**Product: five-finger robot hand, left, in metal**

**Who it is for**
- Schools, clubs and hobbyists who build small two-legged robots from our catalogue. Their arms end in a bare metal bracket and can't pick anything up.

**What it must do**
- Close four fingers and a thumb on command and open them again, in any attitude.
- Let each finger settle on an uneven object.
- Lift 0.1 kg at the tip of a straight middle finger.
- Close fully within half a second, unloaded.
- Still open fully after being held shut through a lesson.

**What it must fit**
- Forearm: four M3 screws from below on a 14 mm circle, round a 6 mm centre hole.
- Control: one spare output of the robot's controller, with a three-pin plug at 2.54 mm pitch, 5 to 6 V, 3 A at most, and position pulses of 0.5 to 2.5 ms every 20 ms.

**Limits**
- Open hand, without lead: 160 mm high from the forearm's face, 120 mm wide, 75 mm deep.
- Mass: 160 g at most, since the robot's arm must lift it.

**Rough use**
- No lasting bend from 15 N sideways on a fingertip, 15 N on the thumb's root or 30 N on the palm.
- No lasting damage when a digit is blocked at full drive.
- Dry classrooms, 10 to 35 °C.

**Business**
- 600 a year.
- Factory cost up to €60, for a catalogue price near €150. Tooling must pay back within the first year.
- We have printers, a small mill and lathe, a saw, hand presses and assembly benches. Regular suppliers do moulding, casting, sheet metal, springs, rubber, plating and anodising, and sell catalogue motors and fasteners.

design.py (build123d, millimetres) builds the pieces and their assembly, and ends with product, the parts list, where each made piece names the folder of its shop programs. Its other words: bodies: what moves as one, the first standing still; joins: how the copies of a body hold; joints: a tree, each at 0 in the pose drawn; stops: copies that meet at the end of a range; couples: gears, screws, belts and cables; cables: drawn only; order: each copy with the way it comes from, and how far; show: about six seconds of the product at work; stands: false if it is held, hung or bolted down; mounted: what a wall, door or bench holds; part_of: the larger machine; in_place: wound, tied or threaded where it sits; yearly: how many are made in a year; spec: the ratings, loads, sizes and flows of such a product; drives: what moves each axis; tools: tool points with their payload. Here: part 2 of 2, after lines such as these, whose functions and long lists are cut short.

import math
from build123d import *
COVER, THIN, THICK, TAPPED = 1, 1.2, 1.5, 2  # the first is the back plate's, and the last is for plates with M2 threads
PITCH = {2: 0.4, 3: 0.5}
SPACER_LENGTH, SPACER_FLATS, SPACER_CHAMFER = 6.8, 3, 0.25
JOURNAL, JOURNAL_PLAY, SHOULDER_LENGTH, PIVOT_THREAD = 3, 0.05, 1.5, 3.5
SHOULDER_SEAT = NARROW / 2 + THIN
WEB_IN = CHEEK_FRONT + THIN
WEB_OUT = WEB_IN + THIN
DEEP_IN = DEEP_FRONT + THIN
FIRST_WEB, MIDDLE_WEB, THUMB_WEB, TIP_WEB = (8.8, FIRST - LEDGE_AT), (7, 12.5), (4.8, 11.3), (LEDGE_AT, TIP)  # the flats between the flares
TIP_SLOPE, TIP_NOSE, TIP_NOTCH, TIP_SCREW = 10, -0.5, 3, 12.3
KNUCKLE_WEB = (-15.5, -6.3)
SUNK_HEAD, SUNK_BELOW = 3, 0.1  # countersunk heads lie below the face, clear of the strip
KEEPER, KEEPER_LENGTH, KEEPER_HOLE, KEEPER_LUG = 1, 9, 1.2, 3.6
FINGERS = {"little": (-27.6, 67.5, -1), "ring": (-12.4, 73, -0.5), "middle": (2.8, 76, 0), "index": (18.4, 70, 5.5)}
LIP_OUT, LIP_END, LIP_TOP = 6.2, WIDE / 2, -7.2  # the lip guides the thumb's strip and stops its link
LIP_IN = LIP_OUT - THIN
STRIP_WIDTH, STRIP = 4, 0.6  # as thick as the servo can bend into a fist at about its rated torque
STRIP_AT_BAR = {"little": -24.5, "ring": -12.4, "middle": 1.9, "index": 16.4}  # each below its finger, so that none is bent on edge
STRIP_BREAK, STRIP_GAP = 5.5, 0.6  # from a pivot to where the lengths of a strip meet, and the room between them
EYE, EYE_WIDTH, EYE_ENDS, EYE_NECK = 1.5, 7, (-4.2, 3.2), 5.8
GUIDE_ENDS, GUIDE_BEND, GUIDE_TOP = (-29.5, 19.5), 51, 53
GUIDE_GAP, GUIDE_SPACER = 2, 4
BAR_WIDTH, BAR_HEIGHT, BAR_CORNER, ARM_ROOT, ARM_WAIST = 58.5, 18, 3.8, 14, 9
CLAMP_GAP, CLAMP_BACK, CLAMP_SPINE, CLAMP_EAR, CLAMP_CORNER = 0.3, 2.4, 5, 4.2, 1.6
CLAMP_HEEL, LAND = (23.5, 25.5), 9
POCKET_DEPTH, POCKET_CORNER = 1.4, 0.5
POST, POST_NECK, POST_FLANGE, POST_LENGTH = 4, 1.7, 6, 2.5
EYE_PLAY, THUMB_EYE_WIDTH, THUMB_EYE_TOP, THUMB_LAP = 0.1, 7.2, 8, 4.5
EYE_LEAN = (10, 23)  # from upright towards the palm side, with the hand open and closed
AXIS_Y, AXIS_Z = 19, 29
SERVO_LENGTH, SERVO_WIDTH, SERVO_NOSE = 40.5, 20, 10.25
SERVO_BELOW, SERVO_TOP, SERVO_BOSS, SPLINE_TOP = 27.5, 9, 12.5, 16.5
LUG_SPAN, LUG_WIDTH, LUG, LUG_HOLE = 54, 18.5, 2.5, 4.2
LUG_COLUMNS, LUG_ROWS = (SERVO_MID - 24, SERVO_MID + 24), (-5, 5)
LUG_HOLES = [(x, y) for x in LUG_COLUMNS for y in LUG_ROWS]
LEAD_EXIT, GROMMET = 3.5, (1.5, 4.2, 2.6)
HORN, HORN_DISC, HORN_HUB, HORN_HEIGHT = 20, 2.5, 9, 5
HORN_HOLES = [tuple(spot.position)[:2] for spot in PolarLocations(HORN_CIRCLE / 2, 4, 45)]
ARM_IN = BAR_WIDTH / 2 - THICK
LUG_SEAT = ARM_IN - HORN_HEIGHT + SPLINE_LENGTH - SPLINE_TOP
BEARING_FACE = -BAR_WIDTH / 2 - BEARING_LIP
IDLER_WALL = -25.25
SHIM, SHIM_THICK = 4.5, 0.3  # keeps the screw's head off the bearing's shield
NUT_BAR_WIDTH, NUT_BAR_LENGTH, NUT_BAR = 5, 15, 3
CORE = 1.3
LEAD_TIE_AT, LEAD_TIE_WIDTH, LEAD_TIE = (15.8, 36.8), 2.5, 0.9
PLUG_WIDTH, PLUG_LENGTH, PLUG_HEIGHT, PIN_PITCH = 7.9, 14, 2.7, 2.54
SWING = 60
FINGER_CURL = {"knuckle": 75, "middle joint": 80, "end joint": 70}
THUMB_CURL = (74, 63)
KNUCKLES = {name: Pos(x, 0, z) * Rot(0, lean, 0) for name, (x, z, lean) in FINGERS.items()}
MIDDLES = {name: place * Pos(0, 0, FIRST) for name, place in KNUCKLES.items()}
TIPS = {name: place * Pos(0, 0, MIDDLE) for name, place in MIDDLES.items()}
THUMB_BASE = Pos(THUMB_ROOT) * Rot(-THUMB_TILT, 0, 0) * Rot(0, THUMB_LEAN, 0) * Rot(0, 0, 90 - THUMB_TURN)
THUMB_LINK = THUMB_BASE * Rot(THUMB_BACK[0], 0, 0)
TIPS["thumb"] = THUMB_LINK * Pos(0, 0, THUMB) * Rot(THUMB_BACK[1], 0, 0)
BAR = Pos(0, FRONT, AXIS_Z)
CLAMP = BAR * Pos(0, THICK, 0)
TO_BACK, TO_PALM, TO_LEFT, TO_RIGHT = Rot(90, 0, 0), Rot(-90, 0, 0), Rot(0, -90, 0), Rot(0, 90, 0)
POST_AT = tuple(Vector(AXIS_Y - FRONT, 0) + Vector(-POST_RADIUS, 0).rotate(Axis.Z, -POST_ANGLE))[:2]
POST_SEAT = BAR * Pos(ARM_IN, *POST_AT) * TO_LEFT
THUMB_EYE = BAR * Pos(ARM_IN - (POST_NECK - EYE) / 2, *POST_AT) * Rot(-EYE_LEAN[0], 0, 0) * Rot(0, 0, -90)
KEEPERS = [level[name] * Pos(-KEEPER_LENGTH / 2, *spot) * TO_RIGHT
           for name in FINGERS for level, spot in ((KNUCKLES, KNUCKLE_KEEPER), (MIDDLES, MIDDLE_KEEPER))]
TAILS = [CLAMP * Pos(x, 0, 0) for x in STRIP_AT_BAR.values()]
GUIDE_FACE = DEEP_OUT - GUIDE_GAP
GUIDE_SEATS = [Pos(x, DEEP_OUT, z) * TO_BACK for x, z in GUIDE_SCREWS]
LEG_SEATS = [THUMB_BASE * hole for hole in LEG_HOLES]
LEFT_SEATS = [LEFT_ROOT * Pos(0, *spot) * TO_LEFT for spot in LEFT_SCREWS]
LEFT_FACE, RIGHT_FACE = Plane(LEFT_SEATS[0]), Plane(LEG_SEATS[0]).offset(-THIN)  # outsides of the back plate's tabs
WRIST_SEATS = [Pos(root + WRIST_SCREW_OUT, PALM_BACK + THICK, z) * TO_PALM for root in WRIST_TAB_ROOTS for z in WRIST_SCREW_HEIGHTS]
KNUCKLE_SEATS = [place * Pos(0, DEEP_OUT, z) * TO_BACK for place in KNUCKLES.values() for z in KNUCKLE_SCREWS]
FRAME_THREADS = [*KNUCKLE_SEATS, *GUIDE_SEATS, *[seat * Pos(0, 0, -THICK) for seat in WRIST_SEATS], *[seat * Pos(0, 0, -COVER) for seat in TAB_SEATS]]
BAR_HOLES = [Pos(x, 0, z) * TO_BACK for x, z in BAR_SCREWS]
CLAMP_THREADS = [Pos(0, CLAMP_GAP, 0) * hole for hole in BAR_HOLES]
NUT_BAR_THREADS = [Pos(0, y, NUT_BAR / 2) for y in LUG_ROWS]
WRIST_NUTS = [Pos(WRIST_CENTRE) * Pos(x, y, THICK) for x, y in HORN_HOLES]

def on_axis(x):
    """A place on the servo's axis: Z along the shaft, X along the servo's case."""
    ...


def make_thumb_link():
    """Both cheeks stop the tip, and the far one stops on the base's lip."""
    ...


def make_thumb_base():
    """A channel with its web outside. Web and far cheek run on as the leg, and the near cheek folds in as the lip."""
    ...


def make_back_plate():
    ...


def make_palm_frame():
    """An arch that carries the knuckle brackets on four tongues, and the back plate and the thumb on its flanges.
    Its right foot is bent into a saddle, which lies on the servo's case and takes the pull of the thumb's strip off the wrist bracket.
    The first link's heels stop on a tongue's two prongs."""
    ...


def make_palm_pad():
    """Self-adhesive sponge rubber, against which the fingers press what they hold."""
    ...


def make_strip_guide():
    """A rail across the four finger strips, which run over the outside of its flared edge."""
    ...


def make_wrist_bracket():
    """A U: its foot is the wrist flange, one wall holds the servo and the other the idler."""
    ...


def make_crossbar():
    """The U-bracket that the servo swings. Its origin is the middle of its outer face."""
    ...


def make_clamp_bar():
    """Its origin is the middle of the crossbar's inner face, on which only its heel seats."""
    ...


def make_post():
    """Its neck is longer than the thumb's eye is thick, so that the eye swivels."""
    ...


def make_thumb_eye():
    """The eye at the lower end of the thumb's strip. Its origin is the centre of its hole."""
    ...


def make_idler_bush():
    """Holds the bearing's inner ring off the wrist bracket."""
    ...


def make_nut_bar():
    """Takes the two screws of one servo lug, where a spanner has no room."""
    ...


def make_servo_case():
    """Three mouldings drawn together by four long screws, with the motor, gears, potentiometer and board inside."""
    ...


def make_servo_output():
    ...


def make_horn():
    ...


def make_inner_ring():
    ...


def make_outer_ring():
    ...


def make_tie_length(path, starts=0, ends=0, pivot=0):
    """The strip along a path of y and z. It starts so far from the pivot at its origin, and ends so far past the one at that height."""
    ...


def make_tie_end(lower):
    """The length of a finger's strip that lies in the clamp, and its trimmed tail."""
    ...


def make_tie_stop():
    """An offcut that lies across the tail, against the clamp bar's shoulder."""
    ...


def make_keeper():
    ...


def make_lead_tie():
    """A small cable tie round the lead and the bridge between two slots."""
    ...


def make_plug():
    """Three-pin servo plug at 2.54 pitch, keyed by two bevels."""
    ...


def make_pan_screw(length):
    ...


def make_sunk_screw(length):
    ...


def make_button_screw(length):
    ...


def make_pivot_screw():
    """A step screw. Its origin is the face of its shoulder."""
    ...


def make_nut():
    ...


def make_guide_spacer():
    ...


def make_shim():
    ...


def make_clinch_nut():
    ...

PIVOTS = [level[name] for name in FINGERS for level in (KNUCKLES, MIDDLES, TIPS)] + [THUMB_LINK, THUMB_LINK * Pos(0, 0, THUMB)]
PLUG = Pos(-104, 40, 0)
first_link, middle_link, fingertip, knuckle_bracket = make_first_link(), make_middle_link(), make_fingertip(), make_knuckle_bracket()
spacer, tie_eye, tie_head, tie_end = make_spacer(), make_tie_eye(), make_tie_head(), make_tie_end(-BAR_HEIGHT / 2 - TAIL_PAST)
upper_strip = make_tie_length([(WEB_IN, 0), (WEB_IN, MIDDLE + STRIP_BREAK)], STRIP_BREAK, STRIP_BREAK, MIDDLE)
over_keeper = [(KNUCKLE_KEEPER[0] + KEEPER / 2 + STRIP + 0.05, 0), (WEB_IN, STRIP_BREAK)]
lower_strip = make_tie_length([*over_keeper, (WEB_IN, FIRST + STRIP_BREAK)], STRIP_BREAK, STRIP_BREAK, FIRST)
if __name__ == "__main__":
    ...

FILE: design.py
    palm_strip = make_tie_length([*[(DEEP_IN, z) for z in KNUCKLE_WEB], *over_keeper], ends=STRIP_BREAK)
    thumb_strip = make_tie_length([(STRIP - EYE, THUMB_EYE_TOP - THUMB_LAP), (STRIP - EYE, THUMB_EYE_TOP)])
    m2x4, m2x5 = (make_pan_screw(length) for length in (4, 5))
    m3x4, m3x6, m3x8 = (make_button_screw(length) for length in (4, 6, 8))
    pivot_screw, knuckle_screw, thumb_screw = make_pivot_screw(), make_sunk_screw(3), make_sunk_screw(5)
    nut, nut_bar, clinch_nut, guide_spacer = make_nut(), make_nut_bar(), make_clinch_nut(), make_guide_spacer()
    keeper, tie_stop = make_keeper(), make_tie_stop()
    assembly = Compound(children=[
        Pos(0, 0, 0) * make_wrist_bracket(),  # Wrist bracket-1
        Pos(0, 0, 0) * make_palm_frame(),  # Palm frame-1
        Pos(0, 0, 0) * make_palm_pad(),  # Palm pad-1
        Pos(0, 0, 0) * make_back_plate(),  # Back plate-1
        Pos(0, 0, 0) * make_strip_guide(),  # Strip guide-1
        *[seat * guide_spacer for seat in GUIDE_SEATS],  # Guide spacer
        *[seat * Pos(0, 0, GUIDE_GAP + THIN) * m2x5 for seat in GUIDE_SEATS],  # Guide screw
        *[place * knuckle_bracket for place in KNUCKLES.values()],  # Knuckle bracket
        *[place * first_link for place in KNUCKLES.values()],  # First link
        *[place * middle_link for place in MIDDLES.values()],  # Middle link
        *[place * fingertip for place in TIPS.values()],  # Fingertip
        THUMB_BASE * make_thumb_base(),  # Thumb base-1
        THUMB_LINK * make_thumb_link(),  # Thumb link-1
        *[place * TO_RIGHT * spacer for place in PIVOTS],  # Spacer
        *[place * way * Pos(0, 0, SHOULDER_SEAT) * pivot_screw for place in PIVOTS for way in (TO_LEFT, TO_RIGHT)],  # Pivot screw
        *[place * keeper for place in KEEPERS],  # Keeper
        *[place * Pos(0, WEB_IN, TIP_SCREW) * tie_eye for place in TIPS.values()],  # Tie eye
        *[place * tie_head for place in TIPS.values()],  # Tie head
        *[place * upper_strip for place in MIDDLES.values()],  # Tie middle
        *[place * lower_strip for place in KNUCKLES.values()],  # Tie first
        *[place * palm_strip for place in KNUCKLES.values()],  # Tie palm
        *[place * Pos(0, WEB_OUT, TIP_SCREW) * TO_PALM * m2x5 for place in TIPS.values()],  # Fingertip screw
        *[place * Pos(0, WEB_IN - EYE, TIP_SCREW) * TO_BACK * nut for place in TIPS.values()],  # Fingertip nut
        *[seat * Pos(0, 0, THIN - SUNK_BELOW) * knuckle_screw for seat in KNUCKLE_SEATS],  # Knuckle screw
        *[seat * m2x4 for seat in [*LEFT_SEATS, *WRIST_SEATS, POST_SEAT * Pos(0, 0, -THICK) * Rot(180, 0, 0)]],  # Frame screw
        *[seat * Pos(0, 0, -SUNK_BELOW) * thumb_screw for seat in LEG_SEATS],  # Thumb screw
        on_axis(LUG_SEAT) * make_servo_case(),  # Servo case-1
        on_axis(LUG_SEAT) * make_servo_output(),  # Servo output-1
        *[on_axis(LUG_SEAT + LUG) * Pos(spot) * m3x8 for spot in LUG_HOLES],  # Servo screw
        *[on_axis(LUG_SEAT - THICK - NUT_BAR / 2) * Pos(x, 0) * nut_bar for x in LUG_COLUMNS],  # Nut bar
        on_axis(ARM_IN) * make_horn(),  # Horn-1
        on_axis(ARM_IN) * m3x6,  # Spline screw-1
        *[on_axis(BAR_WIDTH / 2) * Pos(spot) * m3x4 for spot in HORN_HOLES],  # Horn screw
        BAR * make_crossbar(),  # Crossbar-1
        CLAMP * make_clamp_bar(),  # Clamp bar-1
        TAILS[0] * make_tie_end(-LAND / 2 - STRIP_WIDTH),  # Tie stub-1
        *[place * tie_end for place in TAILS[1:]],  # Tie end
        *[place * tie_stop for place in TAILS],  # Tie stop
        *[BAR * hole * m2x4 for hole in BAR_HOLES],  # Crossbar screw
        POST_SEAT * make_post(),  # Post-1
        THUMB_EYE * make_thumb_eye(),  # Thumb eye-1
        THUMB_EYE * thumb_strip,  # Tie tail-1
        on_axis(BEARING_FACE) * make_outer_ring(),  # Outer ring-1
        on_axis(BEARING_FACE) * make_inner_ring(),  # Inner ring-1
        on_axis(IDLER_WALL) * Rot(180, 0, 0) * make_idler_bush(),  # Idler bush-1
        *[place * clinch_nut for place in [on_axis(IDLER_WALL + THICK), *WRIST_NUTS]],  # Clinch nut
        on_axis(BEARING_FACE - SHIM_THICK) * make_shim(),  # Shim-1
        on_axis(BEARING_FACE - SHIM_THICK) * Rot(180, 0, 0) * m3x8,  # Idler screw-1
        Pos(IDLER_WALL, *LEAD_TIE_AT) * make_lead_tie(),  # Lead tie-1
        PLUG * make_plug(),  # Plug-1
    ])


def point(place, x=0, y=0, z=0):
    return [round(v, 3) for v in (place * Pos(x, y, z)).position]


def way(place, x=0, y=0, z=0):
    return [round(v, 5) for v in (place * Pos(x, y, z)).position - place.position]


def copies(piece, *numbers):
    return [f"{piece}-{n}" for n in numbers]


def pivot(n):
    """The spacer and the two screws of the nth pivot."""
    return [f"Spacer-{n}", *copies("Pivot screw", 2 * n - 1, 2 * n)]


def tip_copies(n):
    return [f"{piece}-{n}" for piece in ("Fingertip", "Tie eye", "Tie head", "Fingertip screw", "Fingertip nut")]


def tapped(d, depth, places):
    """Threads that run down from each place along its -Z."""
    return [{"male": False, "d": d, "pitch": PITCH[d], "from": point(place), "to": point(place, z=-depth)} for place in places]


def sheet(folder, threads=()):
    return {"folder": folder, "material": "aluminium 5052-H32", "finish": "aluminium", "threads": list(threads)}


def small_screw(length, finish, kind="pan head screw JIS B 1111"):
    return {"bought": f"{kind} M2x{length}", "material": "steel", "finish": finish,
            "threads": [{"male": True, "d": 2, "pitch": PITCH[2], "from": [0, 0, 0], "to": [0, 0, -length]}]}


def put(names, direction, travel=15):
    return {"put": names, "from": direction, "travel": travel}


def pinned(n):
    """Steps that screw the nth pivot together."""
    return [put([screw], way(PIVOTS[n - 1], x=side), 10) for screw, side in zip(pivot(n)[1:], (-1, 1))]


def headed(n, place):
    """Steps that weld the nth strip into its eye, slide it in from the tip and bolt it down."""
    return [{"group": f"strip {n}", "steps": [{"put": [f"Tie eye-{n}"]}, put([f"Tie head-{n}"], way(place, y=1), 5)]},
            put([f"@strip {n}"], way(place, z=1), 20), put([f"Fingertip screw-{n}"], way(place, y=1)), put([f"Fingertip nut-{n}"], way(place, y=-1))]


def strip(stations):
    """Each station is a body and a place: X across the strip, -Z along it."""
    count = round(STRIP_WIDTH / STRIP)
    cores = [STRIP_WIDTH * ((k + 0.5) / count - 0.5) for k in range(count)]
    return [{"d": 0.9 * STRIP, "finish": NYLON, "through": [[body, point(place, x), way(place, z=-1)] for body, place in stations]} for x in cores]


def along_web(body, place, heights, web=WEB_IN):
    return [(body, place * Pos(0, web - STRIP / 2, z)) for z in sorted(heights, reverse=True)]


LEFT, RIGHT, BACK, PALM, UP, DOWN = [-1, 0, 0], [1, 0, 0], [0, -1, 0], [0, 1, 0], [0, 0, 1], [0, 0, -1]
NYLON = "#d8d6c4 plastic"
TIE = f"nylon 6 strip {STRIP_WIDTH} x {STRIP}, cut to length"
SERVO = "standard hobby servo 40.5 x 20 x 44, metal gears, 4.8 to 6 V, 0.98 N m, 0.20 s per 60 degrees"
SUNK = "countersunk precision screw JCIS 10-70"
IDLER = "flanged ball bearing F683ZZ 3 x 7 x 3"
CLAMPED, TIE_STOPS = ["Tie stub-1", *copies("Tie end", 1, 2, 3)], copies("Tie stop", 1, 2, 3, 4)

bodies = {"frame": ["Wrist bracket-1"],
          "crossbar": ["Servo output-1", "Horn-1", "Spline screw-1", *copies("Horn screw", 1, 2, 3, 4), "Crossbar-1", "Clamp bar-1",
                       *CLAMPED, *TIE_STOPS, *copies("Crossbar screw", *range(1, 9)), "Post-1", "Frame screw-7", "Outer ring-1"],
          "thumb eye": ["Thumb eye-1", "Tie tail-1"]}
joints = [{"name": "servo", "type": "hinge", "on": "frame", "moves": "crossbar", "at": point(on_axis(LUG_SEAT + SERVO_BOSS)), "axis": RIGHT, "range": [0, SWING]}]
couples, stops, strips, digit_steps, finger_steps, strip_steps = [], [], [], [], [], []


def curl(name, on, moves, place, angle):
    """A pivot that its strip turns by the angle while the crossbar makes its whole swing."""
    joints.append({"name": name, "type": "hinge", "on": on, "moves": moves, "at": point(place), "axis": way(place, x=-1), "range": [0, angle]})
    couples.append({"follows": name, "drive": "servo", "ratio": angle / SWING, "cable": True})


for n, name in enumerate(FINGERS, 1):
    chain = ["frame", f"{name} first link", f"{name} middle link", f"{name} tip"]
    places = [KNUCKLES[name], MIDDLES[name], TIPS[name]]
    bodies.update(zip(chain[1:], ([f"First link-{n}", f"Tie first-{n}"],
                                  [f"Middle link-{n}", f"Tie middle-{n}", f"Keeper-{2 * n}", *pivot(3 * n - 1), *pivot(3 * n)], tip_copies(n))))
    for (joint, angle), on, moves, place in zip(FINGER_CURL.items(), chain, chain[1:], places):
        curl(f"{name} {joint}", on, moves, place, angle)
    stops += [{"joint": f"{name} knuckle", "at": 0, "between": [f"First link-{n}", "Palm frame-1"]},
              {"joint": f"{name} middle joint", "at": 0, "between": [f"Middle link-{n}", f"First link-{n}"]},
              {"joint": f"{name} end joint", "at": 0, "between": [f"Fingertip-{n}", f"Middle link-{n}"]}]
    at_guide = (2 * point(places[0], z=GUIDE_BEND - FINGERS[name][1])[0] + STRIP_AT_BAR[name]) / 3  # a third of the way over to its groove
    strips += strip([*along_web(chain[3], places[2], TIP_WEB[:1]), *along_web(chain[2], places[1], MIDDLE_WEB),
                     *along_web(chain[1], places[0], FIRST_WEB), *along_web("frame", places[0], KNUCKLE_WEB[1:], DEEP_IN),
                     ("frame", Pos(at_guide, GUIDE_FACE + STRIP, GUIDE_BEND)),
                     ("crossbar", CLAMP * Pos(STRIP_AT_BAR[name], STRIP / 2, LAND / 2))])
    up, down, across = way(places[0], z=1), way(places[0], z=-1), way(places[0], x=1)
    digit_steps.append({"group": name, "steps": [
        {"put": [f"Middle link-{n}"]}, put(copies("Spacer", 3 * n - 1, 3 * n), BACK),
        put([f"Fingertip-{n}"], up), *pinned(3 * n), put([f"Keeper-{2 * n}"], across), put([f"First link-{n}"], down, 25), *pinned(3 * n - 1),
        {"group": f"{name} knuckle", "steps": [{"put": [f"Knuckle bracket-{n}"]}, put([f"Keeper-{2 * n - 1}"], across)]},
        put([f"@{name} knuckle"], down), put([f"Spacer-{3 * n - 2}"], BACK), *pinned(3 * n - 2)]})
    finger_steps += [put([f"@{name}"], BACK, 25), put(copies("Knuckle screw", 2 * n - 1, 2 * n), BACK)]
    strip_steps += [*[{"put": [f"Tie {part}-{n}"], "in_place": "threaded"} for part in ("palm", "first", "middle")], *headed(n, places[2])]

bodies.update({"thumb link": ["Thumb link-1", *pivot(13), *pivot(14)], "thumb tip": tip_copies(5)})
curl("thumb root", "frame", "thumb link", THUMB_LINK, THUMB_CURL[0])
curl("thumb end", "thumb link", "thumb tip", TIPS["thumb"], THUMB_CURL[1])
curl("thumb eye swivel", "crossbar", "thumb eye", BAR * Pos(ARM_IN - POST_NECK / 2, *POST_AT), SWING + EYE_LEAN[1] - EYE_LEAN[0])
stops += [{"joint": "thumb root", "at": 0, "between": ["Thumb link-1", "Thumb base-1"]},
          {"joint": "thumb end", "at": 0, "between": ["Fingertip-5", "Thumb link-1"]}]
thumb_run = strip([*along_web("thumb tip", TIPS["thumb"], TIP_WEB[:1]), *along_web("thumb link", THUMB_LINK, THUMB_WEB),
                   *along_web("frame", THUMB_BASE, [LIP_TOP], LIP_IN), *along_web("thumb eye", THUMB_EYE, [THUMB_EYE_TOP], STRIP - EYE)])
thumb_run[len(thumb_run) // 2]["through"].append(["crossbar", point(THUMB_EYE, y=STRIP / 2 - EYE), way(THUMB_EYE, z=-1)])  # its eye carries it on to the post
digit_steps.append({"group": "thumb", "steps": [
    {"put": ["Thumb link-1"]}, put(copies("Spacer", 13, 14), way(THUMB_LINK, y=-1)),
    put(["Fingertip-5"], way(TIPS["thumb"], z=1)), *pinned(14), put(["Thumb base-1"], way(THUMB_BASE, z=-1)), *pinned(13),
    *headed(5, TIPS["thumb"])]})

# One rail: 5 to 6 V, 2.5 A at stall, from the buyer's fused supply and switch, through the plug and the red and black cores.
# The white core brings the pulses. Motor, potentiometer and H-bridge are wired inside the servo; there is no brake.
LEAD_X, LEAD_AT_WALL = LUG_SEAT - SERVO_BELOW + LEAD_EXIT, IDLER_WALL + THICK + CORE / 2
LEAD_CORES = {-1: "white", 0: "#b02030", 1: "black"}
LEAD_WAY = [  # a point, the lead's direction there, and the direction in which its cores lie side by side
    ((LEAD_X, AXIS_Y - SERVO_NOSE - GROMMET[0], AXIS_Z), BACK, UP),
    ((-19.5, 3.6, 30.5), [-1, 0, 0.3], UP),
    ((LEAD_AT_WALL, 8.2, 34.2), [0, 1, 0.5], UP),
    ((LEAD_AT_WALL, *LEAD_TIE_AT), PALM, UP),
    ((LEAD_AT_WALL, 36, LEAD_TIE_AT[1]), PALM, UP),
    ((-30, 59, 48), [-0.4, 0.5, 0.75], [0.8, 0, 0.6]),
    ((-41.5, 68, 73.5), [-0.8, 0.1, 0.55], [0.5, 0, 0.9]),
    ((-65, 72, 85), [-0.9, 0.1, 0.4], [0.4, 0, 0.9]),
    ((-91, 78, 97), [-0.9, 0.2, 0.4], [0.4, 0, 0.9]),
    ((-108, 82, 69), DOWN, LEFT),
    (point(PLUG, z=PLUG_HEIGHT / 2), BACK, LEFT),
]
lead = [{"d": CORE, "finish": f"{colour} plastic",
         "through": [["frame", point(Pos(at) * Pos(Vector(across) * k * CORE)), along] for at, along, across in LEAD_WAY]}
        for k, colour in LEAD_CORES.items()]

product = {
    "name": "Five-finger robot hand",
    "yearly": 600,
    "pieces": {
        "Wrist bracket": sheet("wrist_bracket"),
        "Palm frame": sheet("palm_frame", tapped(2, TAPPED, FRAME_THREADS)),
        "Back plate": sheet("back_plate"),
        "Knuckle bracket": {"folder": "knuckle_bracket", "material": "stainless steel 304 quarter-hard", "finish": "steel"},  # takes the knocks on a fingertip
        "First link": sheet("first_link"),
        "Middle link": sheet("middle_link"),
        "Fingertip": sheet("fingertip"),
        "Thumb base": sheet("thumb_base"),
        "Thumb link": sheet("thumb_link"),
        "Crossbar": sheet("crossbar"),
        "Strip guide": sheet("strip_guide"),
        "Palm pad": {"folder": "palm_pad", "material": "foam", "finish": "black rubber"},
        "Clamp bar": {"folder": "clamp_bar", "material": "aluminium 6061-T6", "finish": "aluminium",
                      "threads": tapped(2, CLAMP_BACK - CLAMP_GAP, CLAMP_THREADS)},
        "Post": {"folder": "post", "material": "aluminium 6061-T6", "finish": "aluminium", "threads": tapped(2, POST_LENGTH, [Pos(0, 0, POST_LENGTH)])},
        "Tie eye": {"folder": "tie_eye", "material": "PA6", "finish": NYLON},
        "Thumb eye": {"folder": "thumb_eye", "material": "PA6", "finish": NYLON},
        "Spacer": {"folder": "spacer", "material": "brass C360", "finish": "brass", "threads": tapped(2, SPACER_LENGTH, [Pos(0, 0, SPACER_LENGTH / 2)])},
        "Idler bush": {"folder": "idler_bush", "material": "aluminium 6061-T6", "finish": "aluminium"},
        "Nut bar": {"folder": "nut_bar", "material": "aluminium 6061-T6", "finish": "aluminium", "threads": tapped(3, NUT_BAR, NUT_BAR_THREADS)},
        "Servo case": {"bought": SERVO, "finish": "black plastic", "material": "ABS", "grams": 52.8},
        "Servo output": {"bought": SERVO, "finish": "brass", "material": "brass", "grams": 1.8, "threads": tapped(3, 6, [Pos(0, 0, SPLINE_TOP)])},
        "Horn": {"bought": "aluminium disc horn 25T, 20 mm", "finish": "aluminium", "material": "aluminium", "grams": 2.1,
                 "threads": tapped(3, HORN_DISC, [Pos(spot) for spot in HORN_HOLES])},
        "Outer ring": {"bought": IDLER, "finish": "steel", "material": "steel", "grams": 0.4},
        "Inner ring": {"bought": IDLER, "finish": "steel", "material": "steel", "grams": 0.15},
        # Each digit has one strip, and these pieces are lengths of it
        **{f"Tie {part}": {"bought": f"{TIE}: {part}", "finish": NYLON, "material": "PA6"} for part in ("head", "middle", "first", "palm", "end", "stub", "stop", "tail")},
        "Lead tie": {"bought": "nylon 66 cable tie 2.5 x 100, trimmed", "finish": NYLON, "material": "PA6"},
        "Plug": {"bought": "servo lead plug, 3 pins at 2.54, 3 A", "finish": "black plastic", "material": "PA6", "grams": 0.4},
        "Pivot screw": small_screw(PIVOT_THREAD, "steel", "low head precision step screw, shoulder 3 x 1.5,"),
        "Keeper": {"bought": f"ISO2338 {KEEPER}x{KEEPER_LENGTH}", "finish": "steel"},
        "Fingertip screw": small_screw(5, "steel"),
        "Fingertip nut": {"bought": "ISO4032 M2", "finish": "blackened steel"},
        "Guide screw": small_screw(5, "steel"),
        "Guide spacer": {"bought": "round spacer 4 x 2.2 x 2", "material": "aluminium", "finish": "aluminium"},
        "Knuckle screw": small_screw(3, "steel", SUNK),
        "Thumb screw": small_screw(5, "steel", SUNK),
        "Frame screw": small_screw(4, "steel"),
        "Crossbar screw": small_screw(4, "blackened steel"),
        "Servo screw": {"bought": "ISO7380 M3x8", "finish": "steel"},
        "Spline screw": {"bought": "ISO7380 M3x6", "finish": "steel"},
        "Horn screw": {"bought": "ISO7380 M3x4", "finish": "steel"},
        "Idler screw": {"bought": "ISO7380 M3x8", "finish": "steel"},
        "Shim": {"bought": "bearing shim 3 x 4.5 x 0.3", "material": "steel", "finish": "steel"},
        "Clinch nut": {"bought": "CLINCH M3", "material": "aluminium", "finish": "aluminium"},  # the type sold for aluminium sheet
    },
    "bodies": bodies,
    "joins": [*[[nut, "Wrist bracket-1", "press"] for nut in copies("Clinch nut", 1, 2, 3, 4, 5)], ["Lead tie-1", "Wrist bracket-1", "tie"],
              ["Outer ring-1", "Crossbar-1", "glue"],  # retaining compound
              ["Palm pad-1", "Palm frame-1", "glue"],  # its own adhesive back
              *[[f"Tie head-{n}", f"Tie eye-{n}", "weld"] for n in range(1, 6)], ["Tie tail-1", "Thumb eye-1", "weld"],
              *[[stop, tail, "weld"] for stop, tail in zip(TIE_STOPS, CLAMPED)]],  # all ultrasonic, over the whole lap
    "joints": joints,
    "couples": couples,
    "stops": stops,
    # Peak is the stall torque at 4.8 V and rated a third of it. The buyer's program holds the range.
    "drives": [{"joint": "servo", "by": ["Servo case-1", "Servo output-1"], "rated": 0.33, "peak": 0.98, "speed": 300, "brake": False}],
    "tools": [{"on": "Fingertip-3", "at": point(TIPS["middle"], 0, WEB_OUT, TIP_SCREW), "payload_kg": 0.1}],
    "cables": strips + thumb_run + lead,
    # All screws take thread locker, but for the servo's four; those have a nylon patch, which spares the ABS.
    # Those four are run home once the palm frame is on, with the servo's case pressed against the saddle.
    # With the digits on their stops and the servo at its open end, the strips are marked 0.4 too long, so that they press the digits open.
    # The stops and the thumb's lower eye are welded on at the marks. The crossbar's eight screws get 0.06 N m; all others are run home.
    "order": [
        {"put": ["Wrist bracket-1"]},
        put(["Clinch nut-1"], RIGHT, 6),
        put(copies("Clinch nut", 2, 3, 4, 5), UP, 6),
        put(["Servo case-1", "Servo output-1"], RIGHT, 35),
        put(copies("Nut bar", 1, 2), LEFT, 8),
        put(copies("Servo screw", 1, 2, 3, 4), RIGHT),
        {"put": ["Lead tie-1"], "in_place": "tied"},
        put(["Horn-1"], RIGHT),
        {"group": "crossbar", "steps": [{"put": ["Crossbar-1"]}, put(["Outer ring-1", "Inner ring-1"], LEFT)]},
        put(["@crossbar"], BACK, 40),
        put(["Idler bush-1"], PALM, 25),
        put(["Shim-1"], LEFT),
        put(["Idler screw-1"], LEFT),
        put(["Spline screw-1", *copies("Horn screw", 1, 2, 3, 4)], RIGHT),
        put(["Palm frame-1"], BACK, 25),
        put(copies("Frame screw", 3, 4, 5, 6), PALM),
        *digit_steps,
        *finger_steps,
        put(copies("Guide spacer", 1, 2), BACK),
        put(["Strip guide-1"], BACK, 20),
        put(copies("Guide screw", 1, 2), BACK),
        *strip_steps,
        *[{"group": f"tail {n}", "steps": [{"put": [tail]}, put([stop], PALM, 5)]} for n, (tail, stop) in enumerate(zip(CLAMPED, TIE_STOPS), 1)],
        *[put([f"@tail {n}"], UP, 20) for n in range(1, 5)],
        {"put": ["Clamp bar-1"], "path": [[0, POCKET_DEPTH, 0], [0, 0, -25]]},
        put(copies("Crossbar screw", *range(1, 9)), BACK),
        put(["Back plate-1"], BACK, 30),
        put(copies("Frame screw", 1, 2), list(LEFT_FACE.z_dir)),
        {"group": "post", "steps": [{"put": ["Thumb eye-1"]}, put(["Tie tail-1"], LEFT, 5), put(["Post-1"], LEFT, 5)]},
        put(["@post"], [0, 1, 0.3], 30),
        put(["Frame screw-7"], RIGHT),
        put(["@thumb"], list(RIGHT_FACE.z_dir), 25),
        put(copies("Thumb screw", 1, 2), list(RIGHT_FACE.z_dir)),
        put(["Palm pad-1"], PALM),
        put(["Plug-1"], UP),
    ],
    "show": [{"move": {"servo": SWING}, "seconds": 1.5}, {"move": {"servo": 0}, "seconds": 1.2},
             {"move": {"servo": SWING / 2}, "seconds": 0.8}, {"move": {"servo": SWING}, "seconds": 1},
             {"move": {"servo": 0}, "seconds": 1.5}],
    "stands": False,
    "mounted": ["Wrist bracket-1"],
    "part_of": "humanoid robot arm",
    "spec": {"grams": 145,
             "volts": 6, "mates": [["Wrist bracket-1", "PCD 14"]],
             "loads": [{"joint": "servo", "newton_metres": 1.2},  # stall at 6 V; the others are knocks, estimated
                       {"on": "Fingertip-3", "newtons": 15, "way": RIGHT, "at": point(TIPS["middle"], z=TIP_SCREW)},
                       {"on": "Thumb base-1", "newtons": 15, "way": way(THUMB_BASE, y=1), "at": point(THUMB_BASE)},
                       {"on": "Palm frame-1", "newtons": 30, "way": BACK, "at": point(KNUCKLE_SEATS[5])}]},
}
